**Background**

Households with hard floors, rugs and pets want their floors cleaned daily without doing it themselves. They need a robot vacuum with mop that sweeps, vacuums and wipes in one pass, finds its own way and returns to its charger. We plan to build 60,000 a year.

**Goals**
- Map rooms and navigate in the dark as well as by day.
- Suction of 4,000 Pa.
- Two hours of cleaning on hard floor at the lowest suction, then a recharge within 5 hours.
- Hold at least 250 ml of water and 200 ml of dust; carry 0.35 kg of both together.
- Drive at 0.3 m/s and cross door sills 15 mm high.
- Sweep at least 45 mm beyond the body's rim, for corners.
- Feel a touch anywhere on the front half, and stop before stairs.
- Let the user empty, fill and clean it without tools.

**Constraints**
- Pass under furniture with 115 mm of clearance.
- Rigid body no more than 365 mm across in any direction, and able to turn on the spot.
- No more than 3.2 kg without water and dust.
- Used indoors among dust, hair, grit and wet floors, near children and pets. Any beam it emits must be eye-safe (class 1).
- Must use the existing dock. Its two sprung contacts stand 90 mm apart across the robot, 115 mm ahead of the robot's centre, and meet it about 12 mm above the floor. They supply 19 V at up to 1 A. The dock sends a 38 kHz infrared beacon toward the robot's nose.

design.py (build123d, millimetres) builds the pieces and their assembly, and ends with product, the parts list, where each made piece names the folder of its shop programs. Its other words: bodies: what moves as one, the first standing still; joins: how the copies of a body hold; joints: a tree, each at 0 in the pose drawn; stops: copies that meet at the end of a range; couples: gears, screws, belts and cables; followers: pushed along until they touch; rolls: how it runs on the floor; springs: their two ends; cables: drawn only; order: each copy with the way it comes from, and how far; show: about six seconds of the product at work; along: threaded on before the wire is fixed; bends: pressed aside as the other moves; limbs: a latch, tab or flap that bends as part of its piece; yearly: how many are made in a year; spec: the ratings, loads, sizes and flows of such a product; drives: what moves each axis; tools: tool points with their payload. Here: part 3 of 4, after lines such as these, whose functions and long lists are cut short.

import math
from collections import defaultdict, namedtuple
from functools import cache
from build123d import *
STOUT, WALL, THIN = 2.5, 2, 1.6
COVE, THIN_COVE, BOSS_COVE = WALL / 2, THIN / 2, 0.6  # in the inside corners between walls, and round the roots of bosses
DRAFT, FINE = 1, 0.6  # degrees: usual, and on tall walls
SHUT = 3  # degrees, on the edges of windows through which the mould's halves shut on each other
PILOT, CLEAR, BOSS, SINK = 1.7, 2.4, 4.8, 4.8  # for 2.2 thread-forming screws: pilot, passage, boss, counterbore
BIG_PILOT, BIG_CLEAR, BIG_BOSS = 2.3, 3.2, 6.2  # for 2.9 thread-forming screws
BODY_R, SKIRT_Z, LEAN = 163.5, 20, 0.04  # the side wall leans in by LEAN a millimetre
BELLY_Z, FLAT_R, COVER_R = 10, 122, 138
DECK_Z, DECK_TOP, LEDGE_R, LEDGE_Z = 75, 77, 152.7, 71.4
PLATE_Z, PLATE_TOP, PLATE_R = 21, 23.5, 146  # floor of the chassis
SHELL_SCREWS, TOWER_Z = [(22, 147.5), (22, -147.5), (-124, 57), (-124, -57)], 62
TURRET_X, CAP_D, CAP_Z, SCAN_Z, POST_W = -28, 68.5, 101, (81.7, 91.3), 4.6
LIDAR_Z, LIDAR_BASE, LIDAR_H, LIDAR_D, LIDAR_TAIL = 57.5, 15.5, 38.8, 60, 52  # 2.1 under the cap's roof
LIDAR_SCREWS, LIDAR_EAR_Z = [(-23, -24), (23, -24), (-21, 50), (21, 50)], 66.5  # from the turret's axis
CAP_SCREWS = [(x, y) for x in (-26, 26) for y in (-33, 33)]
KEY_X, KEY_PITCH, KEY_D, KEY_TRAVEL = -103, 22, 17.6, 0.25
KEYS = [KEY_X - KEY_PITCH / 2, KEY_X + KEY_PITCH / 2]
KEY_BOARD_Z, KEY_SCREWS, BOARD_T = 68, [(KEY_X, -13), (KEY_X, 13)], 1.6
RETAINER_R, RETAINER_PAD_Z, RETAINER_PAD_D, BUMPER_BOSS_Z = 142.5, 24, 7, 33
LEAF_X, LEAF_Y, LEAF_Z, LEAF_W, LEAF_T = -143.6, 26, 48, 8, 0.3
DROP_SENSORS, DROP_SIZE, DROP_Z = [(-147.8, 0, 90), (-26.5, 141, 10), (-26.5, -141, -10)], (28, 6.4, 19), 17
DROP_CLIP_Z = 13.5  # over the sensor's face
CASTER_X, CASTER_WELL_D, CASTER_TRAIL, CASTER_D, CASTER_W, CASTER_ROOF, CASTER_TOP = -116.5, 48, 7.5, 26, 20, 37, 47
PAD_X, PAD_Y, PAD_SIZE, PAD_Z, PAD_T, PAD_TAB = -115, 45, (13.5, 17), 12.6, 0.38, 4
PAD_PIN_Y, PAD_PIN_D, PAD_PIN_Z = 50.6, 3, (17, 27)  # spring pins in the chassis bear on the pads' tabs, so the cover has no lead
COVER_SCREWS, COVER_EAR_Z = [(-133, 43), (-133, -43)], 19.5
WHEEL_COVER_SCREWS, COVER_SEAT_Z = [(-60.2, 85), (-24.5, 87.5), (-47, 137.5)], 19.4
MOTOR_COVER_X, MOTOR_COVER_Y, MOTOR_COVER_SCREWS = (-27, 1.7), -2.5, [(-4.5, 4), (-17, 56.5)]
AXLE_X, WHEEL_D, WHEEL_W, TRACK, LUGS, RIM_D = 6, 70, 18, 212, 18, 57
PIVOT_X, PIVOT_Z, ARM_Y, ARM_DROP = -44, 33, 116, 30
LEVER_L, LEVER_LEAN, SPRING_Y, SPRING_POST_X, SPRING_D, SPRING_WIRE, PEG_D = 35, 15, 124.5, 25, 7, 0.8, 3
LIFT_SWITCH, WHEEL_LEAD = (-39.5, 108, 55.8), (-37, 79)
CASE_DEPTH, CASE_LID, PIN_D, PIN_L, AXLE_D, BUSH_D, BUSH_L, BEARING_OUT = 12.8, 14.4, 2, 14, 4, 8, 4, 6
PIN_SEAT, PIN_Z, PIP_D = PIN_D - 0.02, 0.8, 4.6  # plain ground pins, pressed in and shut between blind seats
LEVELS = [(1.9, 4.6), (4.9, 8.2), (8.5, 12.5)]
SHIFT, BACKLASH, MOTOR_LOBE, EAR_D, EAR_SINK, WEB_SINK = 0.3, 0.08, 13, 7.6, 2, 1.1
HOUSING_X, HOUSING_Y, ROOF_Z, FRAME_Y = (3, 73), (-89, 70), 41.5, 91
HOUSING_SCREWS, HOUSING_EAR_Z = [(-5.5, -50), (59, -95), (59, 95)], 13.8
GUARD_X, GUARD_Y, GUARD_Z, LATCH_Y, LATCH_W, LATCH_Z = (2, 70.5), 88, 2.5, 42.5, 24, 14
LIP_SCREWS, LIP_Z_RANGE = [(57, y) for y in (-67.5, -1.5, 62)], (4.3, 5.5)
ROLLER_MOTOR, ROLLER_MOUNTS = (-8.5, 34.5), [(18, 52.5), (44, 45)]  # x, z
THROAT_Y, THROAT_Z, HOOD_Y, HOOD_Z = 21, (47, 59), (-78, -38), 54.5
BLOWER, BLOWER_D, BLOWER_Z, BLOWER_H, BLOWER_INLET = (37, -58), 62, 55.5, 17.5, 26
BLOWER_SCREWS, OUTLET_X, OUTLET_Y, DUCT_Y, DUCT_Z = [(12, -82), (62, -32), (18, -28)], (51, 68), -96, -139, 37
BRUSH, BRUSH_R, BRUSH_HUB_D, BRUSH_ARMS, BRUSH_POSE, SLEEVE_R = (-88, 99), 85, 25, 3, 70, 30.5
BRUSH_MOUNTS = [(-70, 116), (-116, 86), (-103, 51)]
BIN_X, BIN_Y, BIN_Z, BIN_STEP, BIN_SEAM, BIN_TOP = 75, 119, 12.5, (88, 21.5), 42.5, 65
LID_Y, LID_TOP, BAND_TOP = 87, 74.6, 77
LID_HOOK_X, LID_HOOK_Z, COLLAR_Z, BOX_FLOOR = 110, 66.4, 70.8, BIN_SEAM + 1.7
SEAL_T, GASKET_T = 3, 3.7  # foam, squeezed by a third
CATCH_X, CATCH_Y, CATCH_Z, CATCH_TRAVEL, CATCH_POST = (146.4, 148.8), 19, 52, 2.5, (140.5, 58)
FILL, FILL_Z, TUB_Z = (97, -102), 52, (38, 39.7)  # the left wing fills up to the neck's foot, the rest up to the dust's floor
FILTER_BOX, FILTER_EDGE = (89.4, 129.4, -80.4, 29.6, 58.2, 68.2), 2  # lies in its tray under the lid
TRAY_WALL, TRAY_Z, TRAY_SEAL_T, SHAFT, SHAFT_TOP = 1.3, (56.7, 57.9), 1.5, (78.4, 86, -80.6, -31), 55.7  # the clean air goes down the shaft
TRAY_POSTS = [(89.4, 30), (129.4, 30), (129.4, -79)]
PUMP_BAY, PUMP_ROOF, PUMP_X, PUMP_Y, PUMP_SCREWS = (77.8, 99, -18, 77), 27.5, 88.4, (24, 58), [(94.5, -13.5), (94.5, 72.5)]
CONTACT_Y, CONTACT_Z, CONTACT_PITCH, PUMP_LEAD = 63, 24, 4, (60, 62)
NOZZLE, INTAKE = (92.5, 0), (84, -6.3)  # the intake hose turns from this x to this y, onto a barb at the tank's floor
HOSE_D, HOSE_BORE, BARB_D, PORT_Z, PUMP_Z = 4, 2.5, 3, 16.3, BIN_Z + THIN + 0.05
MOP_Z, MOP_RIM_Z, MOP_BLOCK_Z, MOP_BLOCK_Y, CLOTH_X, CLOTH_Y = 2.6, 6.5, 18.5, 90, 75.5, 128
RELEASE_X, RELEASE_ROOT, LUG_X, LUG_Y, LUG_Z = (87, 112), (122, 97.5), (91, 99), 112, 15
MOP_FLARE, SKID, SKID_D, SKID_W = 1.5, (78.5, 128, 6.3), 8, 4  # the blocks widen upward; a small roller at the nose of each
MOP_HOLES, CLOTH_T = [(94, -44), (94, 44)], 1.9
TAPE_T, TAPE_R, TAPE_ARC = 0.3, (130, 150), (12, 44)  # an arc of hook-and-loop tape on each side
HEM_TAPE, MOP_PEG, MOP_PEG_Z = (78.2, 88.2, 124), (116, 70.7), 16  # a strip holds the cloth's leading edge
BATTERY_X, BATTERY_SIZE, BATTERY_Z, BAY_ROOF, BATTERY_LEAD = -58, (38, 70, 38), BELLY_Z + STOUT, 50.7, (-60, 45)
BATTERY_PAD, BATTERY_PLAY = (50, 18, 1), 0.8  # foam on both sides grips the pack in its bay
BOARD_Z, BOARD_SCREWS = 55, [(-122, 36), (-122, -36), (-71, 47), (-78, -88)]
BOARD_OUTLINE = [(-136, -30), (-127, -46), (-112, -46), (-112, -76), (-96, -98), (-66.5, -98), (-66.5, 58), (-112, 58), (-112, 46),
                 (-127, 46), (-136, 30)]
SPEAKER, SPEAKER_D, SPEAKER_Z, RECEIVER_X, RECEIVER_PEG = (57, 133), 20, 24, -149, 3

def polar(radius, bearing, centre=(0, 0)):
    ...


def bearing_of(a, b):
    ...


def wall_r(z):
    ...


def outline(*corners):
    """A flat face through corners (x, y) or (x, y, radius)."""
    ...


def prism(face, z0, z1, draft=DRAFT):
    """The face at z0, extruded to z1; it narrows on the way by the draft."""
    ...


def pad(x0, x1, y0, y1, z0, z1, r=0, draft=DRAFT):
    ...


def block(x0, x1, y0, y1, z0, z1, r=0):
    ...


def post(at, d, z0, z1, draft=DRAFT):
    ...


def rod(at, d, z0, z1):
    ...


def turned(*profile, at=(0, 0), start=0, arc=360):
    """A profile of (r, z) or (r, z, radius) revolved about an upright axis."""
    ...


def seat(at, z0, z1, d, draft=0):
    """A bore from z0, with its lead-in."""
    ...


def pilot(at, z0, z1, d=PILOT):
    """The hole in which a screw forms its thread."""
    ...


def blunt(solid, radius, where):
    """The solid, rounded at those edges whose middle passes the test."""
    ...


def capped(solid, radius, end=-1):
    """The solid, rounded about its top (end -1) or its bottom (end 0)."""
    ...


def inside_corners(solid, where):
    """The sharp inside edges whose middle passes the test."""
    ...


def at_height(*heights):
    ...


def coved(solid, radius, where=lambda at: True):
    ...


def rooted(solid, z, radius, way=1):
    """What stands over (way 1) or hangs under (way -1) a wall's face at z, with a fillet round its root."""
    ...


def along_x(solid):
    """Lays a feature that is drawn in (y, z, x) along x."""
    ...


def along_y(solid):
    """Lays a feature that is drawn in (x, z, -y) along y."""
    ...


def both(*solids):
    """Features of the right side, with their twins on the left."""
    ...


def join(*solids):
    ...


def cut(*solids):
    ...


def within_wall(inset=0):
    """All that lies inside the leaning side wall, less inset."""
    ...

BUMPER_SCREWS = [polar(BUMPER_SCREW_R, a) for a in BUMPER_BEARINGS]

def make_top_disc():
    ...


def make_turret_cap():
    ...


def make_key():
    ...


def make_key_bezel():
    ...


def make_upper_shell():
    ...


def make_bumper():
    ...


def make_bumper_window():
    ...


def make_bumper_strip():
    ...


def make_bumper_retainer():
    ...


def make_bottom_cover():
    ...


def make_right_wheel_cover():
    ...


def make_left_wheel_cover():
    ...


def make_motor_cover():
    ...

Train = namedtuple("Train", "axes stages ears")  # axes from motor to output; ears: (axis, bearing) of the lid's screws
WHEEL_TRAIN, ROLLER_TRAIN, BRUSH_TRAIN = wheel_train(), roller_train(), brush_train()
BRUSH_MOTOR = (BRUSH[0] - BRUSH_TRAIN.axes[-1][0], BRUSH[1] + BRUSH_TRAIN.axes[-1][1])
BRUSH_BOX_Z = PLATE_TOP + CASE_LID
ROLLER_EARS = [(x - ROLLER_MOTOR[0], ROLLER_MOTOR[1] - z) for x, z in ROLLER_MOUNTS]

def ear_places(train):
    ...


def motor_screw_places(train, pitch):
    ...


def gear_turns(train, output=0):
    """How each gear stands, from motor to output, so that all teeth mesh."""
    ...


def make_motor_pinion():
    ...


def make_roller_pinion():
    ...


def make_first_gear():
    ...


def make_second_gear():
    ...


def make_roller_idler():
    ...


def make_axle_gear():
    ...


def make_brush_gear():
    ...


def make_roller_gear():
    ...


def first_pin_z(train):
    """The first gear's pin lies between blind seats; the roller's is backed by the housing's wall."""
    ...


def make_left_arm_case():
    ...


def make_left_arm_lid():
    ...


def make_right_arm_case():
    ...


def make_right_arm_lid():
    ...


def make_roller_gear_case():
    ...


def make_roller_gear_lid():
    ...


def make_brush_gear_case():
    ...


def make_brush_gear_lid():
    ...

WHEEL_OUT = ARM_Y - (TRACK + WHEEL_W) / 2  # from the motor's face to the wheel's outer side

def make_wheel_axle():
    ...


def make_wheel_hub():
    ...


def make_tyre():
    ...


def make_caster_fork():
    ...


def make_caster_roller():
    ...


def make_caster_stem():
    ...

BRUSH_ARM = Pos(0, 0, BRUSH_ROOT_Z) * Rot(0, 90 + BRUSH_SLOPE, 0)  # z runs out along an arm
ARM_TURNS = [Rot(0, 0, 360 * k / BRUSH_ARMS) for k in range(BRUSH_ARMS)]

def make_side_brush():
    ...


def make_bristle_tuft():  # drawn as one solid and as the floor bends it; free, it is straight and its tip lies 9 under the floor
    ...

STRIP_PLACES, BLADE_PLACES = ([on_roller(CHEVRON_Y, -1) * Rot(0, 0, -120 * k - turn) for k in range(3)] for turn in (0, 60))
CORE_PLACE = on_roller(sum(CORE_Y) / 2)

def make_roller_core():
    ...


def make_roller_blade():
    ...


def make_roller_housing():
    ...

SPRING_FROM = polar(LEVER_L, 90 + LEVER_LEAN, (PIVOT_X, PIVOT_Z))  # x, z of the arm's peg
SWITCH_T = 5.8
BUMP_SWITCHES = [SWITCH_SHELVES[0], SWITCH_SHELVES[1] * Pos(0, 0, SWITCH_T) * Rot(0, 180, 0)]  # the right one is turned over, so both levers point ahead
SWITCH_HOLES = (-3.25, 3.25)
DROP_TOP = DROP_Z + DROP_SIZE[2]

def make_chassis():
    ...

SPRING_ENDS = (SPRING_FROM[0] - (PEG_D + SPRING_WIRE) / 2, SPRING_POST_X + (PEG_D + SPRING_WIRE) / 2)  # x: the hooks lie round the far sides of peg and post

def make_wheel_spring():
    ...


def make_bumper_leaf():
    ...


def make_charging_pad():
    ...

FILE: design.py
def make_battery_pad():
    with BuildPart() as foam:
        with BuildSketch():
            RectangleRounded(*BATTERY_PAD[:2], 2)
        extrude(amount=BATTERY_PAD[2])
    return foam.part

def make_main_board():
    with BuildPart() as board:
        with BuildSketch():
            add(outline(*BOARD_OUTLINE))
            with Locations(BOARD_SCREWS):
                Circle(BIG_CLEAR / 2, mode=Mode.SUBTRACT)
        extrude(amount=BOARD_T)
    return board.part


KEY_BOARD_SIZE, KEY_LEGS = (44, 36), (6.5, 4.5)


def make_key_board():
    with BuildPart() as board:
        with BuildSketch():
            Rectangle(*KEY_BOARD_SIZE)
            with Locations([(x - KEY_X, y) for x, y in KEY_SCREWS]):
                Circle(CLEAR / 2, mode=Mode.SUBTRACT)
            with GridLocations(KEY_PITCH, 0, 2, 1):
                with GridLocations(*KEY_LEGS, 2, 2):
                    Circle(0.55, mode=Mode.SUBTRACT)
        extrude(amount=BOARD_T)
    return board.part


# Bin, tank and mop

def tank_body(inset):
    """The tank from outside, or its water room."""
    step_y, step_z = BIN_STEP
    if inset:
        rear = turned((0, 5), (wall_r(BIN_SEAM) - inset - 0.45, 5), (wall_r(BIN_SEAM) - inset, 45), (0, 45), start=180)
        wings = pad(BIN_X + 0.25 + inset, 170, inset + 0.25 - BIN_Y, BIN_Y - inset - 0.25, BIN_SEAM + 1, step_z + inset, 2, FINE)
        return (wings + pad(BIN_X + 0.25 + inset, 170, inset - step_y, step_y - inset, BIN_SEAM + 1, BIN_Z + inset, 2, FINE)) & rear
    wings = pad(BIN_X, 170, -BIN_Y, BIN_Y, step_z, BIN_SEAM, 3, FINE)
    return (wings + pad(BIN_X, 170, -step_y, step_y, step_z, BIN_Z, 0, FINE)) & within_wall(0.1)


def finger_scoop(grow):
    return along_x(prism(outline((-34 - 2 * grow, 11), (34 + 2 * grow, 11), (20 + grow / 2, 18 + grow, 6), (-20 - grow / 2, 18 + grow, 6)), 140,
                         170, 0)) & pad(148 - grow, 175, -50, 50, 11, 25, 0, 20)


def pump_bay(grow, z0, z1):
    x0, x1, y0, y1 = PUMP_BAY
    return pad(x0 - grow, x1 + grow, y0 - grow, y1 + grow, z0, z1, 2 + grow)


def barb_slot(x0, x1):
    """The way for the barb's core through the bay's front wall; the cover closes it."""
    return pad(x0, x1, INTAKE[1] - 3, INTAKE[1] + 3, BIN_Z - 1, PUMP_ROOF, 0, FINE)


def make_tank():
    with BuildPart() as tank:
        add(coved(tank_body(0), STOUT / 2))
        water = tank_body(STOUT) - [finger_scoop(WALL), pump_bay(THIN + 0.8, BIN_Z, PUMP_ROOF + WALL)]
        cut(blunt(water, 1.2, lambda at: at.Z < BIN_SEAM), finger_scoop(0))
        cut(capped(pump_bay(0, BIN_Z, PUMP_ROOF), COVE), pump_bay(1, BIN_Z - 1, BIN_Z + THIN), barb_slot(BIN_X - 2, PUMP_BAY[0] + 2),
            pad(BIN_X - 2, PUMP_BAY[0] + 2, CONTACT_Y - 5, CONTACT_Y + 5, BIN_Z - 1, CONTACT_Z + 3, 0, FINE))
        join(*[post(at, BOSS, BIN_Z + THIN, PUMP_ROOF + 1, -FINE) for at in PUMP_SCREWS],
             *both(pad(LUG_X[0] - 3, LUG_X[1] + 3, LUG_Y, LUG_Y + 2.2, BIN_STEP[1] + 0.5, BIN_Z, 0, FINE)))
        join(*[pad(PUMP_X - 9, PUMP_X + 9, y, y + 1.4, PUMP_ROOF + 1, PUMP_ROOF - 2.5) for y in (PUMP_Y[0] - 1.6, PUMP_Y[1] + 0.2)],
             *[pad(x, x + 1.4, PUMP_Y[0], PUMP_Y[1], PUMP_ROOF + 1, PUMP_ROOF - 7) for x in (PUMP_X - 9.6, PUMP_X + 8.2)])  # the pump's seat
        join(along_x(post((INTAKE[1], PORT_Z), BARB_D + 0.1, PUMP_BAY[1] + 0.5, PUMP_BAY[1] - 5)))  # the water's way out
        cut(along_x(post((INTAKE[1], PORT_Z), 1.5, PUMP_BAY[1] - 5, PUMP_BAY[1] + 3, 0.5)))
        cut(*[pilot(at, BIN_Z + THIN, PUMP_ROOF - 1) for at in PUMP_SCREWS], *both(block(*LUG_X, LUG_Y - 1, LUG_Y + 3, LUG_Z, LUG_Z + 4)))
        join(*both(rooted(post(MOP_PEG, 8.4, BIN_Z + 1, MOP_PEG_Z + 2.2), BIN_Z + STOUT, COVE)))  # the mop's pegs take its drag here
        cut(*both(seat(MOP_PEG, BIN_Z, MOP_PEG_Z + 0.4, 4.55, DRAFT)))
    return tank.part


def catch_pocket(grow, z0, z1, draft):
    return pad(CATCH_POST[0] - 6 - grow, 170, -CATCH_Y - 2.3 - grow, CATCH_Y + 2.3 + grow, z0, z1, 0, draft)


LID_UNDER, LID_WINDOW_Z = LID_TOP - 1.8, (LID_HOOK_Z + 0.3, LID_HOOK_Z + 3.8)


def tank_plan(inset):
    """The tank's rim, less inset, between the wings."""
    x, half = BIN_X + 0.25 + inset, LID_Y - 1.6 - (inset - STOUT)
    with BuildSketch() as plan:
        Circle(wall_r(BIN_SEAM) - inset)
        add(outline((x, -half, 2), (170, -half), (170, half), (x, half, 2)), mode=Mode.INTERSECT)
    return plan.face()


def shaft(grow, z0, z1, draft):
    x0, x1, y0, y1 = SHAFT
    return pad(x0 - grow, x1 + grow, y0 - grow, y1 + grow, z0, z1, THIN_COVE, draft)


def tray_plan(inset):
    """The filter's pocket, and the hood over the shaft."""
    (x0, x1, y0, y1, *_), wall = FILTER_BOX, 0.7 * FILTER_EDGE + TRAY_WALL - inset
    front, hood_y = SHAFT[0] - 0.9 + inset, SHAFT[3] + 2.5 - inset
    return outline((front, y0 - wall, 2.4 - min(inset, 2)), (x1 + wall, y0 - wall), (x1 + wall, y1 + wall), (x0 - wall, y1 + wall), (x0 - wall, hood_y), (front, hood_y))


def make_dust_box():
    floor, side, (tub_under, tub_floor), tray_end = BOX_FLOOR, LID_Y - 1.85, TUB_Z, tray_plan(-0.2).bounding_box().max.Y
    inside = turned((0, 40), (wall_r(COLLAR_Z) - 3.25, 40), (wall_r(COLLAR_Z) - 2.9, 72), (0, 72), start=180)
    tower = lambda grow, z0, z1, y0=-BIN_Y: pad(BIN_X + 1, SHAFT[1] + grow, y0, SHAFT[3] + grow, z0, z1, THIN_COVE * (grow > 0), -0.5)
    with BuildPart() as box:
        add(pad(BIN_X + 0.22, 170, 0.22 - BIN_Y, BIN_Y - 0.22, BIN_SEAM, BIN_TOP, 2.8, FINE) & within_wall(0.1))
        join(pad(BIN_X + 0.7, 170, -side, side, BIN_TOP, COLLAR_Z, 1, FINE) & within_wall(1.65))  # the collar presses into the lid's gasket
        join(prism(tank_plan(STOUT + 0.15), BIN_SEAM, tub_under) - catch_pocket(0.2, BIN_SEAM, 30, -DRAFT) - tower(-0.3, BIN_SEAM, 30))  # the sunk floor locates the weld
        # the dust's room, the catch's pocket and the tank's wings
        dust = pad(BIN_X + 2, 170, 1.3 - side, side - 1.3, COLLAR_Z + 1, floor, 2, FINE) & inside
        rooms = dust - catch_pocket(1.9, floor - 1, COLLAR_Z + 2, FINE), catch_pocket(0, floor, COLLAR_Z + 1, -FINE) & inside
        cut(*[blunt(room, THIN_COVE, lambda at: at.Z < COLLAR_Z) for room in rooms])
        tub = prism(tank_plan(STOUT + 1.85), floor + 0.9, tub_floor) - catch_pocket(2, floor + 1, 30, -DRAFT) - tower(1.3, SHAFT_TOP, 30)
        cut(blunt(tub, THIN_COVE, lambda at: at.Z < floor))
        wing = pad(BIN_X + 2.3, 170, LID_Y - 1.4, BIN_Y - 2.3, BIN_SEAM, BIN_TOP - WALL, 1.2, FINE) & within_wall(2.1)
        cut(*both(blunt(wing, THIN_COVE, lambda at: at.Z > BIN_SEAM + 1)))
        slot = block(CATCH_X[0] - 0.1, CATCH_X[1] + 0.1, 0, 30, floor, 80)
        # the filling neck, the spring's post, the clean air's shaft, the tray's posts and the catch's guides
        join(rod(FILL, 21, BIN_TOP - WALL - 1.5, BIN_TOP - 1), post(FILL, 18, BIN_TOP - WALL, FILL_Z, FINE),
             post((CATCH_POST[0], 0), 4.4, CATCH_POST[1] + 2.1, floor - 1, -FINE),
             tower(1.3, SHAFT_TOP, floor - 0.5, 0.6 - side),
             *[post(at, 2.6, TRAY_Z[0], tub_floor - 0.5, -0.5) for at in TRAY_POSTS],
             *[pad(x - 0.7, x + 0.7, tray_end, tray_end + 3.5, BIN_TOP, tub_floor - 0.5, 0, -0.5) for x in (FILTER_BOX[0] + 6, FILTER_BOX[1] - 6)],
             *both(*[pad(x, x + 1.2, CATCH_Y + 0.5, CATCH_Y + 3, COLLAR_Z, floor - 1, 0, -0.5) - slot for x in (CATCH_X[0] - 1.3, CATCH_X[1] + 0.1)]))
        barb = outline((side - 0.6, LID_HOOK_Z), (side - 0.05, LID_HOOK_Z), (side + 0.8, LID_HOOK_Z + 1.2), (side + 0.8, LID_HOOK_Z + 1.6),
                       (side - 0.1, LID_HOOK_Z + 3.4), (side - 0.6, LID_HOOK_Z + 3.4))
        join(*both(along_x(prism(barb, LID_HOOK_X - 7, LID_HOOK_X + 7, 0)) & pad(LID_HOOK_X - 5, LID_HOOK_X + 5, 80, 90, BIN_TOP, 73)))  # hold the lid, and let go when it is pulled
        cut(rod(FILL, 18, BIN_TOP - 1.5, BIN_TOP + 1), rod(FILL, 12, 55, BIN_TOP), post(FILL, 14.6, FILL_Z, BIN_TOP - WALL - 1.5, FINE),
            pilot((CATCH_POST[0], 0), CATCH_POST[1] + 2.1, floor + 1),
            along_x(pad(-CATCH_Y - 0.3, CATCH_Y + 0.3, CATCH_Z - CATCH_TRAVEL - 0.2, 75, 155, 170, 4, 0))
            & pad(150, 175, -CATCH_Y - 0.25, CATCH_Y + 0.25, 45, 73, 0, -FINE),
            along_x(block(-THROAT_Y, THROAT_Y, *THROAT_Z, BIN_X - 1, BIN_X + 2.6, 3)),
            capped(pad(SHAFT[0] - 0.4, SHAFT[1] - 0.4, 1.1 - side, SHAFT[2] - 1.3, BIN_SEAM, SHAFT_TOP - 1.5, THIN_COVE + 0.2), BOSS_COVE),
            shaft(0, SHAFT_TOP, floor, 0.5), along_x(block(HOOD_Y[0] + 1, HOOD_Y[1] - 1, floor + 0.6, HOOD_Z - 1.5, BIN_X - 1, SHAFT[0] + 0.6, 2)),
            *both(along_x(rod((12, 62), 2.4, BIN_X - 1, BIN_X + 2.6)), along_x(rod((12, 62), 3.1, BIN_X - 1, BIN_X + 1.2))))
    return box.part


def make_bin_lid():
    with BuildPart() as lid:
        add(pad(BIN_X - 1.15, 170, -LID_Y, LID_Y, BIN_TOP + 0.05, LID_TOP, 2.6) & within_wall(0.1))
        join(along_x(pad(-LID_Y + 0.2, LID_Y - 0.2, 68, BAND_TOP, 125, 170, 2.5, 0))
             & turned((wall_r(LID_TOP) - 2, LID_TOP - 1), (wall_r(LID_TOP - 1) - 0.1, LID_TOP - 1), (wall_r(BAND_TOP) - 0.1, BAND_TOP),
                      (wall_r(BAND_TOP) - 1.7, BAND_TOP), start=-40, arc=80))
        cut(capped((pad(BIN_X + 0.45, 170, THIN - LID_Y, LID_Y - THIN, BIN_TOP, LID_UNDER, 1) & within_wall(1.4)).solid(), THIN_COVE))
        cut(pad(CATCH_X[0] - 0.3, 175, -CATCH_Y - 0.3, CATCH_Y + 0.3, BIN_TOP - 1, 80, 0, -DRAFT))
        x0, x1, y0, y1, _, top = FILTER_BOX  # four pegs keep the filter in its tray
        join(*[post((x, y), 2.6, LID_UNDER + 0.5, top + 0.05) for x in (x0 + 1.6, x1 - 1.6) for y in (y0 + 15, y1 - 15)])
        cut(*both(block(LID_HOOK_X - 5.2, LID_HOOK_X + 5.2, LID_Y - 2, LID_Y + 1, *LID_WINDOW_Z)))
    return lid.part


def make_lid_gasket():
    """Lies on the collar, round the catch's pocket and on the rim of the filter's tray."""
    band = lambda inset: block(BIN_X + 0.65 + inset, 170, 1.8 + inset - LID_Y, LID_Y - 1.8 - inset, 0, SEAL_T, 1) & rod((0, 0), 2 * (wall_r(LID_UNDER) - 1.5 - inset), 0, SEAL_T)
    with BuildPart() as gasket:
        add(band(0) - catch_pocket(0, 0, SEAL_T, 0))
        cut(band(4.5) - catch_pocket(4.5, 0, SEAL_T, 0) - prism(tray_plan(-1.5), 0, SEAL_T, 0), prism(tray_plan(TRAY_WALL + 1.3), 0, SEAL_T, 0))
    return gasket.part


def make_filter_tray():
    (x0, x1, y0, y1, _, top), (under, floor), edge = FILTER_BOX, TRAY_Z, 0.7 * FILTER_EDGE + 0.06
    front, hood_y = SHAFT[0] + 0.35, SHAFT[3] + 1.25
    with BuildPart() as tray:
        add(prism(tray_plan(0), COLLAR_Z, under, 0.5))
        room = lambda a, b, end, low: pad(a, b, y0 - edge, end, COLLAR_Z, low, 1, 0.5)
        cut(capped(room(x0 - edge, x1 + edge, y1 + edge, floor), TRAY_WALL / 2, 0), capped(room(front, x0 - edge - 1.15, hood_y, floor), TRAY_WALL / 2, 0),
            room(front, x0 + 5, hood_y, top - 1))  # the air passes over the wall between the pocket and the hood
        bay = (y1 - y0 - 2) / 4
        cut(block(front + 0.9, *SHAFT[1:], under, floor), *[block(x0 + 2, x1 - 2, y0 + 2 + k * bay, y0 + (k + 1) * bay, under, floor, 1.5) for k in range(4)])
    return tray.part


def make_tray_gasket():
    with BuildPart() as gasket:
        x0, x1, y0, y1 = SHAFT
        add(block(x0 - 1.1, x1 + 2, y0 - 2, y1 + 2, 0, TRAY_SEAL_T, 1))
        cut(block(x0 + 0.5, x1, y0, y1, 0, TRAY_SEAL_T, 0.5))
    return gasket.part


def make_filter_mesh():  # drawn as a sheet
    x0, x1, y0, y1, z0, _ = FILTER_BOX
    with BuildPart() as mesh:
        add(block(x0, x1, y0, y1, TRAY_Z[1], z0))
    return mesh.part


def make_filter_seal():
    x0, x1, y0, y1, z0, z1 = FILTER_BOX
    with BuildPart() as seal:
        with BuildSketch(Plane.XY.offset(z0 + 1)):
            with Locations(((x0 + x1) / 2, (y0 + y1) / 2)):
                Rectangle(x1 - x0 + 2 * FILTER_EDGE, y1 - y0 + 2 * FILTER_EDGE)
                Rectangle(x1 - x0, y1 - y0, mode=Mode.SUBTRACT)
        extrude(amount=z1 - z0 - 3)
    return seal.part


def make_bin_catch():
    (x0, x1), (post_x, tab_z), foot = CATCH_X, CATCH_POST, BOX_FLOOR + CATCH_TRAVEL
    with BuildPart() as catch:
        add(pad(x0 + 1, 170, -CATCH_Y, CATCH_Y, CATCH_Z, 72.6, 0, FINE) & within_wall(0.3))
        fillet(catch.edges().filter_by(Axis.X).group_by(Axis.Z)[0], 3.5)
        cut(along_x(pad(THIN - CATCH_Y, CATCH_Y - THIN, CATCH_Z + THIN, 80, x0, 170, 2, 0))
            & pad(x0, 175, THIN + 0.3 - CATCH_Y, CATCH_Y - THIN - 0.3, CATCH_Z, 80,
                  0, -FINE) - (block(150, 170, -30, 30, 50, CATCH_Z + 3.5) - rod((0, 0), 2 * wall_r(CATCH_Z) - 4, 40, 60)))
        join(*[pad(x0, x1, -CATCH_Y - 2, CATCH_Y + 2, CATCH_Z + 4, end, 0, 0.5) for end in (72.6, foot)],
             block(post_x - 4.6, x0 + 1.6, -5, 5, tab_z, tab_z + 2, 1))
        fillet(inside_corners(catch.part, lambda at: CATCH_Z + 1 < at.Z < 72 and abs(at.Y) < CATCH_Y - 1), BOSS_COVE)
        barb = along_y(prism(outline((x0 + 0.16, 72), (x1 - 0.16, 72), (x1 - 0.2, BAND_TOP - 0.1), (x1 - 0.7, BAND_TOP - 0.1),
                                     (x0 + 0.2, DECK_Z + 0.4)), -9, 9, 0))
        join(barb & pad(140, 155, -8, 8, 72, 78))
        cut(rod((post_x, 0), 4.9, tab_z, tab_z + 2))
    return catch.part


def make_inlet_flap():
    with BuildPart() as flap:
        add(block(-THROAT_Y - 2, THROAT_Y + 2, THROAT_Z[0] - 1.5, BIN_TOP - 0.3, 0, 0.8, 2))
        join(*[turned((0, 0), (1.2, 0), (1.2, -1.1), (1.5, -1.1), (1.5, -1.4), (1.1, -1.85), (0, -1.85), at=(way * 12, 62)) for way in (-1, 1)])
    return flap.part


def make_fill_plug():
    with BuildPart() as plug:
        add(turned((8.8, 0), (8.8, 1.4, 0.4), (4.6, 1.4), (4.4, -2.6), (0, -2.6), (0, -4), (5.4, -4), (6.5, -2.7), (6.25, -2.1), (6.25, 0)))
        join(block(-5, 5, -0.7, 0.7, -3, 1.4))
        cut(rod((0, 2.5), 1, -4, 0))  # lets air in as the pump draws
    return plug.part


def make_pump_cover():
    with BuildPart() as cover:
        add(pump_bay(0.8, BIN_Z, BIN_Z + THIN))
        join(pad(BIN_X + 0.6, PUMP_BAY[0], CONTACT_Y - 4.7, CONTACT_Y + 4.7, BIN_Z, CONTACT_Z - 3),
             pad(BIN_X + 0.6, PUMP_BAY[0], INTAKE[1] - 2.8, INTAKE[1] + 2.8, BIN_Z, PUMP_ROOF - 0.2))
        cut(rod(NOZZLE, 4.1, BIN_Z - 1, BIN_Z + 3), *[rod(at, CLEAR, BIN_Z - 1, BIN_Z + 3) for at in PUMP_SCREWS])
    return cover.part


def mop_block(inset):
    """A side block of the mop plate, or its room."""
    front = along_y(prism(outline((BIN_X + 3 + 1.6 * inset, MOP_Z), (67.5 + inset, 12.5 + inset / 2), (67.8 + inset, 16), (67.8 + inset, 25),
                                  (170, 25), (170, MOP_Z)), -80, -170, 0))
    inner_y = MOP_BLOCK_Y + inset if inset else MOP_BLOCK_Y - 1
    plan = outline((BIN_X - 0.6 + inset, inner_y), (170, inner_y), (170, 170), (80, 170), (80, 142 - inset), (67.6 + inset, 142 - inset, 4.5 - inset),
                   (BIN_X - 0.6 + inset, 112))
    top = MOP_BLOCK_Z + inset
    flare = along_x(prism(outline((0, MOP_Z), (CLOTH_Y - 1.8 * inset, MOP_Z), (CLOTH_Y - 1.8 * inset + MOP_FLARE * 25, MOP_Z + 25),
                                  (0, MOP_Z + 25)), 50, 170, 0))
    return prism(plan, top, MOP_Z + inset, FINE) & front & flare & pad(50, 180, MOP_BLOCK_Y - 0.15, 180, MOP_Z, 25, 0, FINE) & post((0, 0), 2 * (BODY_R - inset), top, 0, FINE)


def make_mop_plate():
    floor = MOP_Z + THIN
    with BuildPart() as plate:
        add(turned((0, MOP_Z), (BODY_R - 0.2, MOP_Z, 1), (BODY_R - 0.13, MOP_RIM_Z), (0, MOP_RIM_Z), start=180)
            & pad(BIN_X + 1, 170, -MOP_BLOCK_Y - 1, MOP_BLOCK_Y + 1, MOP_RIM_Z, 0))
        cut(post((0, 0), 2 * (BODY_R - 1.8), MOP_RIM_Z, floor) & pad(BIN_X + 2.6, 170, -100, 100, MOP_RIM_Z, floor))
        join(*both(mop_block(0)))
        fillet(inside_corners(plate.part, at_height(floor)), THIN_COVE)
        cut(*both(blunt(mop_block(THIN), THIN_COVE, at_height(floor)), block(RELEASE_X[0] - 0.5, RELEASE_X[1] + 0.5, 112, 150, floor, 16.3),
                  block(RELEASE_X[0] - 2.5, RELEASE_X[0], 112, 136.2, floor, 16.3)))  # the key swings forward as it goes in
        x, y, z = SKID
        join(*both(pad(x - 6, x + 6, y - 4.4, y + 5, MOP_Z, 12.4) & mop_block(0.5)))
        well = capped(pad(x - 4.6, x + 4.6, y - SKID_W / 2 - 0.3, y + SKID_W / 2 + 0.3, 0, z + 4.5, THIN_COVE + 0.2), BOSS_COVE)
        cut(*both(well, along_y(rod((x, z), PIN_SEAT, 5 - y, -140))))
        (x, y0), (_, y1) = MOP_HOLES
        trough = pad(x - 4.5, x + 4.5, y0 - 5, y1 + 5, MOP_Z + 1, 8, 4) - pad(x - 3.2, x + 3.2, y0 - 3.7, y1 + 3.7, 8, MOP_Z, 2.7)  # spreads the water
        rests = [*both(pad(102, 130, 70, 71.4, MOP_Z + 1, BIN_Z - 0.05), pad(BIN_X + 4.5, 100, 82, 83.4, MOP_Z + 1, BIN_Z - 0.05)),
                 turned((3.4, MOP_Z + 1), (4.9, MOP_Z + 1), (4.7, 10), (3.5, 10), at=(155, 0))]
        join(*[rooted(wall, floor, BOSS_COVE) for wall in (trough, *rests)])
        join(*both(*[rooted(boss, floor, BOSS_COVE) for boss in (post(RELEASE_ROOT, 5.6, MOP_Z + 1, 11.5), post(MOP_PEG, 4.6, MOP_Z + 1, MOP_PEG_Z))]))
        cut(*[f for at in MOP_HOLES for f in (rod(at, 3, MOP_Z, floor), rod(at, 11, MOP_Z, MOP_Z + 0.4))], *both(pilot(RELEASE_ROOT, 11.5, floor)))
    return plate.part


def hook_window(foot):
    """The way under the release's barb, through its arm."""
    return pad(LUG_X[0] - 0.4, LUG_X[1] + 0.4, LUG_Y - 0.55, LUG_Y + 2.4, foot, LUG_Z + 0.05, 0, SHUT)


def make_right_release():
    z0, z1, (x0, x1) = MOP_Z + THIN + 0.4, 15.9, RELEASE_X
    first, last = (math.degrees(math.acos(x / BODY_R)) for x in (x1 - 0.6, x0 + 1))
    root = bearing_of((0, 0), RELEASE_ROOT)
    with BuildPart() as release:
        add(turned((159.2, z0), (162.4, z0), (162.25, z1), (159.35, z1), start=40, arc=25) & pad(x0, x1, 100, 150, z0, z1))
        cut(*[post(polar(162.6, first + 1 + k * (last - first - 2) / 9), 1.3, z1 + 1, z0 + 1.2, FINE) for k in range(10)])
        join(turned((158.2, z0), (159.9, z0), (160, 13.1), (158.1, 13.1), start=root + 1.5, arc=first - root - 0.5),
             block(RELEASE_ROOT[0] - 7, RELEASE_ROOT[0] + 3.2, RELEASE_ROOT[1] - 3.4, RELEASE_ROOT[1] + 7, 11.5, 13.1, 1)
             & post((0, 0), 2 * 159.9, 0, 20, 0))
        join(turned((157.5, 11.5), (161.65, 11.5), (161.65, 13.1), (157.5, 13.1), start=root - 2, arc=1.9))  # the heel bears on the wall
        hook = outline((LUG_Y - 2.7, z0), (LUG_Y + 1.6, z0), (LUG_Y + 1.6, LUG_Z + 0.6), (LUG_Y - 0.9, LUG_Z + 3.6), (LUG_Y - 2, LUG_Z + 3.6))
        join(along_x(prism(hook, LUG_X[0] - 2, LUG_X[1] + 2, 0)) & pad(LUG_X[0] + 0.3, LUG_X[1] - 0.3, 100, 120, z0, 20),
             block(LUG_X[0] - 3, LUG_X[1] + 3, LUG_Y - 2.7, 140, z0, z0 + 1.8) & post((0, 0), 2 * 160, 0, 20, 0))
        cut(hook_window(z0), rod(RELEASE_ROOT, CLEAR, 11, 14),
            along_x(prism(outline((CLOTH_Y, MOP_Z), (150, MOP_Z), (150, MOP_Z + (150 - CLOTH_Y) / MOP_FLARE)), 80, 120, 0)))
    return release.part


def make_left_release():
    with BuildPart() as release:
        add(make_right_release().mirror(Plane.XZ))
    return release.part


def make_mop_roller():
    with BuildPart() as roller:
        add(turned((1.08, -SKID_W / 2), (SKID_D / 2 - 0.3, -SKID_W / 2, 0.5), (SKID_D / 2, 0), (SKID_D / 2 - 0.3, SKID_W / 2, 0.5),
                   (1.08, SKID_W / 2)))
    return roller.part


def cloth_plan():
    with BuildSketch() as plan:
        Circle(BODY_R + 1)
        add(outline((CLOTH_X, -CLOTH_Y), (170, -CLOTH_Y), (170, CLOTH_Y), (CLOTH_X, CLOTH_Y)), mode=Mode.INTERSECT)
        fillet(plan.vertices().group_by(Axis.X)[1], 20)
    return plan.face()


def make_mop_cloth():  # drawn as the floor presses it; free, its pile stands 1 deeper
    with BuildPart() as cloth:
        extrude(cloth_plan(), CLOTH_T)
    return cloth.part


def make_mop_binding():
    with BuildPart() as binding:
        add(block(CLOTH_X, CLOTH_X + 11, -CLOTH_Y, CLOTH_Y, 0, 0.3))
    return binding.part


# Bought parts

def pan_screw(d, length, head_d, head_h, point):
    with BuildPart() as screw:
        add(turned((0, -length), (d / 2 - point[0], -length), (d / 2, point[1] - length), (d / 2, 0), (head_d / 2, 0), (head_d / 2, 0.55 * head_h),
                   (head_d / 3, head_h), (0, head_h)))
        cut(*[Rot(0, 0, turn) * block(-d / 2, d / 2, -d / 10, d / 10, 0.4 * head_h, head_h) for turn in (0, 90)])
    return screw.part


def make_short_screw():
    return pan_screw(2.2, 6.5, 4.2, 1.8, (0.9, 1.8))


def make_long_screw():
    return pan_screw(2.2, 9.5, 4.2, 1.8, (0.9, 1.8))


def make_shell_screw():
    return pan_screw(2.9, 9.5, 5.5, 2.4, (1.15, 2.3))


def make_motor_screw():
    return pan_screw(2.5, 4, 5, 2.1, (0.3, 0.3))


def sleeve(bore, d, length, edge=0):
    with BuildPart() as part:
        Cylinder(d / 2, length, align=(Align.CENTER, Align.CENTER, Align.MIN))
        if edge:
            chamfer(part.edges().filter_by(GeomType.CIRCLE), edge)
        if bore:
            Hole(bore / 2)
    return part.part


def make_gear_pin():
    return sleeve(0, PIN_D, PIN_L, 0.2)


def make_caster_axle():
    return sleeve(0, PIN_D, 28, 0.2)


def make_mop_roller_pin():
    return sleeve(0, PIN_D, 8, 0.2)


def make_roller_pin():
    return sleeve(0, 3, 10, 0.3)


def make_axle_bush():
    return sleeve(AXLE_D + 0.04, BUSH_D, BUSH_L, 0.2)


def make_roller_bush():
    return sleeve(3.04, 6, BUSH_L, 0.2)


def make_washer():
    return sleeve(2.7, 6, 0.5)


def motor_can(d, length, boss, shaft, screw_pitch):
    """A brushed motor with its face on z = 0 and two M2.5 threads along x."""
    with BuildPart() as can:
        add(turned((0, boss[1]), (boss[0] / 2, boss[1]), (boss[0] / 2, 0), (d / 2, 0, 0.9), (d / 2, 3 - length), (d / 2 - 0.4, 3 - length),
                   (d / 2 - 0.4, -length), (3.2, -length), (3.2, -length - 1.5), (0, -length - 1.5)))
        join(*[block(-1.2, 1.2, y - 0.2, y + 0.2, -length - 3, -length) for y in (-d / 3, d / 3)])
        cut(rod((0, 0), shaft + 0.06, -length + 2, boss[1]), *[rod((x, 0), 2.5, -3, 0) for x in (-screw_pitch / 2, screw_pitch / 2)])
    return can.part


def make_wheel_motor():
    with BuildPart() as motor:
        add(motor_can(24.4, 30.8, (6.4, 1.5), 2, 17))
        join(rod((0, 0), 23, -35, -33.6), rod((0, 0), 12, -38.5, -34), block(-4, 4, -11, -7, -39, -35))  # Hall board, magnet disc and socket
    return motor.part


def make_brush_motor():
    return motor_can(24.4, 18.5, (6.4, 1.5), 2, 17)


def make_roller_motor():
    return motor_can(27.7, 37.8, (10, 2), 2.3, 16)


def motor_shaft(d, back, front):
    with BuildPart() as shaft:
        add(turned((0, -back), (d / 2, -back), (d / 2, front - 0.2), (d / 2 - 0.2, front), (0, front)))
    return shaft.part


def make_wheel_motor_shaft():
    return motor_shaft(2, 28.7, 6)


def make_brush_motor_shaft():
    return motor_shaft(2, 16.4, 6)


def make_roller_motor_shaft():
    return motor_shaft(2.3, 35.7, 12)


def make_lidar_base():
    with BuildPart() as base:
        with BuildSketch():
            with BuildLine():
                CenterArc((0, 0), LIDAR_D / 2, 0, 360)
                CenterArc((0, LIDAR_TAIL), 14, 0, 360)
            make_hull()
        extrude(amount=LIDAR_BASE)
        ear = LIDAR_EAR_Z - LIDAR_Z
        join(*[Pos(x, y) * Rot(0, 0, bearing_of((x, y), (0, max(y, 0)))) * block(-3, 9, -3, 3, ear, ear + 2, 2.9) for x, y in LIDAR_SCREWS])
        cut(*[f for at in LIDAR_SCREWS for f in (rod(at, CLEAR, ear, ear + 2), rod(at, 5.6, 0, ear), rod(at, 5.6, ear + 2, 20))],
            rod((0, 0), 20.1, 3, LIDAR_BASE))
    return base.part


def make_lidar_head():
    with BuildPart() as head:
        add(turned((0, 3.05), (10, 3.05), (10, LIDAR_BASE + 0.4), (LIDAR_D / 2 + 0.5, LIDAR_BASE + 0.4), (LIDAR_D / 2 + 0.5, LIDAR_H, 1.5),
                   (0, LIDAR_H)))
        cut(*[along_x(rod((y, sum(SCAN_Z) / 2 - LIDAR_Z), d, -35, -24)) for y, d in ((-12, 5), (10, 7))])  # laser and camera
    return head.part


def make_blower():
    r, (x0, x1), reach = BLOWER_D / 2, (x - BLOWER[0] for x in OUTLET_X), OUTLET_Y - BLOWER[1]
    ears = [(x - BLOWER[0], y - BLOWER[1]) for x, y in BLOWER_SCREWS]
    with BuildPart() as blower:
        add(turned((0, 0), (r, 0, 1), (r, BLOWER_H, 2), (18, BLOWER_H), (17.5, BLOWER_H + 5, 1), (0, BLOWER_H + 5)))
        join(along_y(block(x0, x1, WALL, BLOWER_H - 2, 0, -reach, 1)),
             *[Pos(*at) * Rot(0, 0, bearing_of(at, (0, 0))) * block(-3, 8, -3, 3, 0, 2, 2.9) for at in ears])
        cut(rod((0, 0), BLOWER_D - 2.6, 1.3, BLOWER_H - 1.5), rod((0, 0), BLOWER_INLET, 0, 2),
            along_y(block(x0 + 1.3, x1 - 1.3, WALL + 1.2, BLOWER_H - 3.2, 0, -reach)), rod((0, 0), 4.06, 10, BLOWER_H + 3),
            *[rod(at, CLEAR, 0, 2) for at in ears])
    return blower.part


def make_impeller():
    r = BLOWER_D / 2 - 4
    with BuildPart() as impeller:
        join(rod((0, 0), 2 * r, BLOWER_H - 3.5, BLOWER_H - 2.3), rod((0, 0), 4, BLOWER_H - 3, BLOWER_H + 2.95))
        with PolarLocations(BLOWER_INLET / 2 + 1, 9):
            join(Rot(0, 0, 48) * block(0, 15, -0.45, 0.45, 2.2, BLOWER_H - 3))
    return impeller.part


def make_battery():
    long = BATTERY_SIZE[1]
    with BuildPart() as pack:
        add(along_y(block(-BATTERY_SIZE[0] / 2, BATTERY_SIZE[0] / 2, 0, BATTERY_SIZE[2], -long / 2, long / 2, 9)))
    return pack.part


def make_drop_sensor():
    long, wide, high = DROP_SIZE
    end = long / 2 - 0.1
    with BuildPart() as sensor:
        add(block(-end, end, 0.1 - wide / 2, wide / 2 - 0.1, 0, high, 1.4))
        for turn in (Rot(0, 0, 0), Rot(0, 0, 180)):  # a clip at each end
            cut(turn * block(end - 1.8, long, -wide, wide, 5, high))
            join(turn * along_y(prism(outline((end - 0.9, 5), (end, 5), (end, DROP_CLIP_Z), (end + 0.75, DROP_CLIP_Z),
                                              (end + 0.75, DROP_CLIP_Z + 0.5), (end, DROP_CLIP_Z + 3), (end - 0.9, DROP_CLIP_Z + 3)), -1.5, 1.5, 0)))
        cut(*[block(x - 4.5, x + 4.5, -1.8, 1.8, 0, 0.6) for x in (-6, 6)])  # emitter and receiver
    return sensor.part


def make_dock_receiver():
    with BuildPart() as receiver:
        add(block(-2.6, 2.6, -9, 9, 0, 19, 1))
        cut(*both(rod((0, RECEIVER_PEG), 2, 0, 5)))
        join(*both(along_x(rod((5, 14), 4.5, -4, 0))))
    return receiver.part


SWITCH_HINGE, SWITCH_REST, SWITCH_PRESSED = (-5.4, 5.3, SWITCH_T / 2), 12.5, 4.5  # it trips halfway between these


def make_microswitch():
    with BuildPart() as case:
        add(block(-6.4, 6.4, -1.5, 5, 0, SWITCH_T, 0.4))
        join(*[block(x - 0.25, x + 0.25, -5, -1.5, 2.3, 3.5) for x in (-5.08, 0, 5.08)])
        x, y, _ = SWITCH_HINGE
        join(block(x - 0.9, x + 0.9, 4, y + 0.65, 0.7, 5.1))
        cut(*[rod((u, 0), 2, 0, SWITCH_T) for u in SWITCH_HOLES], rod((x, y), 0.86, 1.2, 4.6),
            prism(outline((x, y - 0.2), (x + 2, y - 0.2), (x + 2, y + 0.63), (x, y + 0.18)), 1.2, 4.6, 0))
    return case.part


def make_microswitch_lever():
    with BuildPart() as lever:
        join(rod((0, 0), 0.8, -1.6, 1.6), block(0, 10.8, -0.15, 0.15, -1.6, 1.6))
    return lever.part


def make_key_switch():
    with BuildPart() as body:
        add(block(-3, 3, -3, 3, 0, 3.5))
        with GridLocations(*KEY_LEGS, 2, 2):
            join(block(-0.3, 0.3, -0.35, 0.35, -3.5, 1.3))
        cut(rod((0, 0), 3.6, 2.45, 3.5))
    return body.part


def make_key_plunger():
    return sleeve(0, 3.5, 2.3, 0.15)


def make_speaker():
    with BuildPart() as speaker:
        add(turned((0, -0.6), (3.5, -1.2), (8.4, -0.4), (8.4, 0), (SPEAKER_D / 2, 0), (SPEAKER_D / 2, -1), (7.6, -1), (7.3, -2.5), (5, -2.5),
                   (5, -4), (0, -4)))
    return speaker.part


def make_filter():
    """84 pleat faces of 8 x 36: 240 cm2 of paper behind a face of 38 cm2."""
    x0, x1, y0, y1, z0, z1 = FILTER_BOX
    with BuildPart() as cassette:
        add(block(x0, x1, y0, y1, z0, z1))
        cut(block(x0 + 2, x1 - 2, y0 + 2, y1 - 2, z0, z1))
        folds = [(y0 + 1 + k * (y1 - y0 - 2) / 84, z0 + 0.2 + (k % 2) * (z1 - z0 - 2)) for k in range(85)]
        join(along_x(prism(outline(*folds, *[(y, z + 1.6) for y, z in folds[::-1]]), x0 + 1, x1 - 1, 0)))
    return cassette.part


def make_pump():
    long, high = PUMP_Y[1] - PUMP_Y[0], PUMP_ROOF - BIN_Z - THIN - 0.1
    with BuildPart() as pump:
        join(block(-8, 8, 0, 15, 0, high, 1), along_y(block(-8, 8, 0.6, high - 0.6, -15, -long, 4)),
             *[along_y(rod((x - PUMP_X, PORT_Z - PUMP_Z), BARB_D, 0, 4)) for x in (INTAKE[0], NOZZLE[0])])
    return pump.part


def hose(*corners):
    with BuildPart() as tube:
        with BuildLine() as path:
            FilletPolyline(*corners, radius=8) if corners[2:] else Line(*corners)
        with BuildSketch(Plane(corners[0], z_dir=path.line % 0)):
            Circle(HOSE_D / 2)
            Circle(HOSE_BORE / 2, mode=Mode.SUBTRACT)
        sweep()
    return tube.part

def make_intake_hose():
    """From the pump to the tank's barb, all in the dry bay."""
    x, y = INTAKE
    return hose((x, PUMP_Y[0] - 0.3, PORT_Z), (x, y, PORT_Z), (PUMP_BAY[1] - 0.6, y, PORT_Z))


def make_outlet_hose():
    return hose((NOZZLE[0], PUMP_Y[0] - 0.3, PORT_Z), (NOZZLE[0], NOZZLE[1] + 3.5, PORT_Z))


def make_nozzle():
    with BuildPart() as nozzle:
        join(rod((0, 0), 4, -2.5, THIN), rod((0, 0), 6, THIN, 6.7), along_y(rod((0, PORT_Z - BIN_Z), BARB_D, 0, -8)))
        cut(rod((0, 0), 1.8, -3, 5), along_y(rod((0, PORT_Z - BIN_Z), 1.4, 0, -8)))
    return nozzle.part


CONTACT_POLES = (-CONTACT_PITCH / 2, CONTACT_PITCH / 2)


def make_spring_contacts():  # drawn pressed in by 1 of their 1.8 of stroke
    with BuildPart() as contacts:
        join(block(-4, 0, -3.95, 3.95, -2.45, 2.45), *[along_x(rod((y, 0), 1.6, 0, BIN_X + 0.2 - HOUSING_X[1])) for y in CONTACT_POLES])
    return contacts.part


def make_contact_pads():
    with BuildPart() as pads:
        join(block(0.2, 2.8, -4.85, 4.85, -3, 3), *[block(0, 0.2, y - 1.6, y + 1.6, -2, 2) for y in CONTACT_POLES])
    return pads.part


def make_pad_pin():  # drawn pressed in by 1.5 of its 2.5 of stroke
    (low, high), r, tab = PAD_PIN_Z, PAD_PIN_D / 2, PAD_Z + THIN + PAD_T
    with BuildPart() as pin:
        add(turned((0, tab), (0.8, tab, 0.5), (0.8, low), (r, low, 0.2), (r, PLATE_TOP), (r + 0.7, PLATE_TOP), (r + 0.7, PLATE_TOP + 0.8),
                   (1, PLATE_TOP + 0.8), (1, high), (0, high)))
    return pin.part


def make_tape():
    (inner, outer), (first, last) = TAPE_R, TAPE_ARC
    with BuildPart() as tape:
        with BuildSketch():
            SlotArc(CenterArc((0, 0), (inner + outer) / 2, (first - last) / 2, last - first, mode=Mode.PRIVATE), outer - inner)
        extrude(amount=TAPE_T)
    return tape.part


def make_hem_tape():
    x0, x1, half = HEM_TAPE
    with BuildPart() as tape:
        add(block(x0, x1, -half, half, 0, TAPE_T))
    return tape.part


# Where the pieces stand

SIDES = {"left": -1, "right": 1}


def frame(origin, z_dir, x_dir=(1, 0, 0)):
    return Plane(origin, x_dir=x_dir, z_dir=z_dir).location


def from_above(places, z):
    return [Pos(*at, z) for at in places]


def from_below(places, z):
    return [Pos(*at, z) * Rot(180, 0, 0) for at in places]


def on_side(places, way):
    return [(x, way * y) for x, y in places]


def flipped(train):
    return Train([(u, -v) for u, v in train.axes], train.stages, [(k, -bearing) for k, bearing in train.ears])


# Each gearbox: its place, its train, the motor's screw pitch
BOXES = {"left": (frame((PIVOT_X, -ARM_Y, PIVOT_Z), (0, -1, 0)), WHEEL_TRAIN, 17),
         "right": (frame((PIVOT_X, ARM_Y, PIVOT_Z), (0, 1, 0)), flipped(WHEEL_TRAIN), 17),
         "brush": (frame((*BRUSH_MOTOR, BRUSH_BOX_Z), (0, 0, -1)), BRUSH_TRAIN, 17),
         "roller": (frame((ROLLER_MOTOR[0], HOUSING_Y[1], ROLLER_MOTOR[1]), (0, 1, 0)), ROLLER_TRAIN, 16)}
SPUR_BOXES = ["left", "right", "brush"]


def gear_at(box, k, z=0):
    place, train, _ = BOXES[box]
    return place * Pos(*train.axes[k], z) * Rot(0, 0, gear_turns(train, -BRUSH_POSE if box == "brush" else 0)[k])


def motor_at(box):
    place, train, _ = BOXES[box]
    return place * Rot(0, 0, bearing_of(*train.axes[:2]) + 90)


LEAVES = [frame((LEAF_X, way * LEAF_Y, LEAF_Z), (-1, 0, 0), (0, way, 0)) for way in SIDES.values()]
LIFT_SWITCHES = [frame((LIFT_SWITCH[0], way * LIFT_SWITCH[1] + SWITCH_HINGE[2], LIFT_SWITCH[2]), (0, -1, 0), (-1, 0, 0))
                 for way in SIDES.values()]  # hinged at the rear: the returning cam strokes the lever from hinge to tip
BRUSH_PLACE = Pos(*BRUSH) * Rot(0, 0, BRUSH_POSE)
CASTER_AXLE = (CASTER_X + CASTER_TRAIL, 0, CASTER_D / 2)
SKIDS = [frame((SKID[0], way * SKID[1], SKID[2]), (0, way, 0)) for way in SIDES.values()]
TAPE_TURNS = [Rot(0, 0, way * sum(TAPE_ARC) / 2) for way in SIDES.values()]
BATTERY_PADS = [frame((BATTERY_X + way * BATTERY_SIZE[0] / 2, 0, BATTERY_Z + BATTERY_SIZE[2] / 2), (way, 0, 0), (0, 1, 0)) for way in (-1, 1)]
KEY_SWITCH_Z = KEY_BOARD_Z + BOARD_T

SCREWS = {
    "Short screw": {
        **{f"{box} lid": [place * Pos(*at, CASE_LID - EAR_SINK) for at in ear_places(train)] for box, (place, train, _) in BOXES.items()},
        "roller box": [BOXES["roller"][0] * Pos(*at, THIN) for at in ROLLER_EARS],
        "brush box": from_above(BRUSH_MOUNTS, BRUSH_BOX_Z),
        "bottom cover": from_below(COVER_SCREWS, COVER_EAR_Z),
        "wheel covers": from_below(on_side(WHEEL_COVER_SCREWS, -1) + WHEEL_COVER_SCREWS, COVER_SEAT_Z),
        "motor cover": from_below(MOTOR_COVER_SCREWS[1:], BELLY_Z + EAR_SINK),
        "housing": from_below(HOUSING_SCREWS, BELLY_Z + EAR_SINK),
        "lip": from_below(LIP_SCREWS, GUARD_Z + 2.3),
        "blower": from_above(BLOWER_SCREWS, BLOWER_Z + 2),
        "lidar": from_above([(TURRET_X + x, y) for x, y in LIDAR_SCREWS], LIDAR_EAR_Z + 2),
        "cap": from_above([(TURRET_X + x, y) for x, y in CAP_SCREWS], DECK_TOP),
        "key board": from_below(KEY_SCREWS, KEY_BOARD_Z),
        "leaves": [place * Pos(0, 0, LEAF_T) for place in LEAVES],
        "releases": from_above(on_side([RELEASE_ROOT], -1) + [RELEASE_ROOT], 13.1),
        "pump cover": from_below(PUMP_SCREWS, BIN_Z),
        "catch": from_above([(CATCH_POST[0], 0)], CATCH_POST[1] + 2.6)},
    "Long screw": {"motor cover": from_below(MOTOR_COVER_SCREWS[:1], BELLY_Z + EAR_SINK),
                   "retainer": from_below(BUMPER_SCREWS, RETAINER_PAD_Z - 2.4)},
    "Shell screw": {"shell": from_below(SHELL_SCREWS, TOWER_Z - WALL), "board": from_above(BOARD_SCREWS, BOARD_Z + BOARD_T)},
    "Motor screw": {f"{box} motor": [place * Pos(*at, THIN) for at in motor_screw_places(train, pitch)] for box,
                    (place, train, pitch) in BOXES.items()},
    "Gear pin": {f"{box} pins": [place * Pos(*at, PIN_Z if k else first_pin_z(train)) for k, at in enumerate(train.axes[1:-1])] for box,
                 (place, train, _) in BOXES.items()}}


def all_of(kind):
    return [place for group in SCREWS[kind].values() for place in group]


def named(group):
    """The copies of a group of screws or pins."""
    return [f"{kind}-{k + 1}" for kind, groups in SCREWS.items()
            for k, name in enumerate(name for name, places in groups.items() for _ in places) if name == group]


def copies(places, make):
    piece = make()
    return [place * piece for place in places]


if __name__ == "__main__":
    assembly = Compound(children=[
        Pos() * make_chassis(),  # Chassis-1
        Pos() * make_upper_shell(),  # Upper shell-1
        Pos() * make_top_disc(),  # Top disc-1
        Pos(TURRET_X, 0) * make_turret_cap(),  # Turret cap-1
        Pos(KEY_X, 0) * make_key_bezel(),  # Key bezel-1
        *copies([Pos(x, 0) for x in KEYS], make_key),  # Key
        Pos(KEY_X, 0, KEY_BOARD_Z) * make_key_board(),  # Key board-1
        *copies([Pos(x, 0, KEY_SWITCH_Z) for x in KEYS], make_key_switch),  # Key switch
        *copies([Pos(x, 0, KEY_SWITCH_Z + 2.7) for x in KEYS], make_key_plunger),  # Key plunger
        Pos() * make_bumper(),  # Bumper-1
        Pos() * make_bumper_strip(),  # Bumper strip-1
        Pos() * make_bumper_window(),  # Bumper window-1
        Pos() * make_bumper_retainer(),  # Bumper retainer-1
        *copies(LEAVES, make_bumper_leaf),  # Bumper leaf
        *copies(BUMP_SWITCHES + LIFT_SWITCHES, make_microswitch),  # Microswitch
        *copies([place * Pos(SWITCH_HINGE) * Rot(0, 0, lift) for some, lift in ((BUMP_SWITCHES, SWITCH_REST), (LIFT_SWITCHES, SWITCH_PRESSED)) for place in some], make_microswitch_lever),  # Microswitch lever
        Pos() * make_bottom_cover(),  # Bottom cover-1
        Pos() * make_left_wheel_cover(),  # Left wheel cover-1
        Pos() * make_right_wheel_cover(),  # Right wheel cover-1
        Pos() * make_motor_cover(),  # Motor cover-1
        *copies([Pos(PAD_X, way * PAD_Y, PAD_Z) * Rot(0, 0, 90) for way in SIDES.values()], make_charging_pad),  # Charging pad
        *copies([Pos(x, y, DROP_Z) * Rot(0, 0, turn) for x, y, turn in DROP_SENSORS], make_drop_sensor),  # Drop sensor
        Pos(RECEIVER_X, 0, DROP_TOP + THIN) * make_dock_receiver(),  # Dock receiver-1
        Pos(BATTERY_X, 0, BATTERY_Z) * make_battery(),  # Battery-1
        *copies(BATTERY_PADS, make_battery_pad),  # Battery pad
        *copies([Pos(PAD_X, way * PAD_PIN_Y) for way in SIDES.values()], make_pad_pin),  # Pad pin
        Pos(0, 0, BOARD_Z) * make_main_board(),  # Main board-1
        Pos(*SPEAKER, SPEAKER_Z + 1) * make_speaker(),  # Speaker-1
        Pos(TURRET_X, 0, LIDAR_Z) * make_lidar_base(),  # Lidar base-1
        Pos(TURRET_X, 0, LIDAR_Z) * make_lidar_head(),  # Lidar head-1
        BOXES["left"][0] * make_left_arm_case(),  # Left arm case-1
        BOXES["left"][0] * make_left_arm_lid(),  # Left arm lid-1
        BOXES["right"][0] * make_right_arm_case(),  # Right arm case-1
        BOXES["right"][0] * make_right_arm_lid(),  # Right arm lid-1
        *copies([motor_at(side) for side in SIDES], make_wheel_motor),  # Wheel motor
        *copies([gear_at(side, 0) for side in SIDES], make_wheel_motor_shaft),  # Wheel motor shaft
        *copies([gear_at(box, 0) for box in SPUR_BOXES], make_motor_pinion),  # Motor pinion
        *copies([gear_at(box, 1) for box in SPUR_BOXES], make_first_gear),  # First gear
        *copies([gear_at(box, 2) for box in SPUR_BOXES], make_second_gear),  # Second gear
        *copies([gear_at(side, 3) for side in SIDES], make_axle_gear),  # Axle gear
        *copies([gear_at(side, 3) for side in SIDES], make_wheel_axle),  # Wheel axle
        *copies([gear_at(side, 3, z) for side in SIDES for z in (-BEARING_OUT, LEVELS[1][0] - 0.1 - BUSH_L)], make_axle_bush),  # Axle bush
        *copies([gear_at(side, 3, -WHEEL_OUT - WHEEL_W / 2) for side in SIDES], make_wheel_hub),  # Wheel hub
        *copies([gear_at(side, 3, -WHEEL_OUT - WHEEL_W / 2) for side in SIDES], make_tyre),  # Tyre
        *copies([Pos(SPRING_ENDS[0], way * SPRING_Y, SPRING_FROM[1]) * Rot(0, 90, 0) for way in SIDES.values()], make_wheel_spring),  # Wheel spring
        Pos(CASTER_X, 0) * make_caster_fork(),  # Caster fork-1
        Pos(CASTER_X, 0) * make_caster_stem(),  # Caster stem-1
        Pos(CASTER_AXLE) * Rot(90, 0, 0) * make_caster_roller(),  # Caster roller-1
        Pos(CASTER_AXLE) * Rot(90, 0, 0) * Pos(0, 0, -14) * make_caster_axle(),  # Caster axle-1
        BOXES["brush"][0] * make_brush_gear_case(),  # Brush gear case-1
        BOXES["brush"][0] * make_brush_gear_lid(),  # Brush gear lid-1
        motor_at("brush") * make_brush_motor(),  # Brush motor-1
        gear_at("brush", 0) * make_brush_motor_shaft(),  # Brush motor shaft-1
        gear_at("brush", 3) * make_brush_gear(),  # Brush gear-1
        BRUSH_PLACE * make_side_brush(),  # Side brush-1
        *copies([BRUSH_PLACE * turn * BRUSH_ARM for turn in ARM_TURNS], make_bristle_tuft),  # Bristle tuft
        Pos() * make_roller_housing(),  # Roller housing-1
        BOXES["roller"][0] * make_roller_gear_case(),  # Roller gear case-1
        BOXES["roller"][0] * make_roller_gear_lid(),  # Roller gear lid-1
        motor_at("roller") * make_roller_motor(),  # Roller motor-1
        gear_at("roller", 0) * make_roller_motor_shaft(),  # Roller motor shaft-1
        gear_at("roller", 0) * make_roller_pinion(),  # Roller pinion-1
        gear_at("roller", 1) * make_roller_idler(),  # Roller idler-1
        gear_at("roller", 2) * make_roller_gear(),  # Roller gear-1
        CORE_PLACE * make_roller_core(),  # Roller core-1
        *copies(BLADE_PLACES, make_roller_blade),  # Roller blade
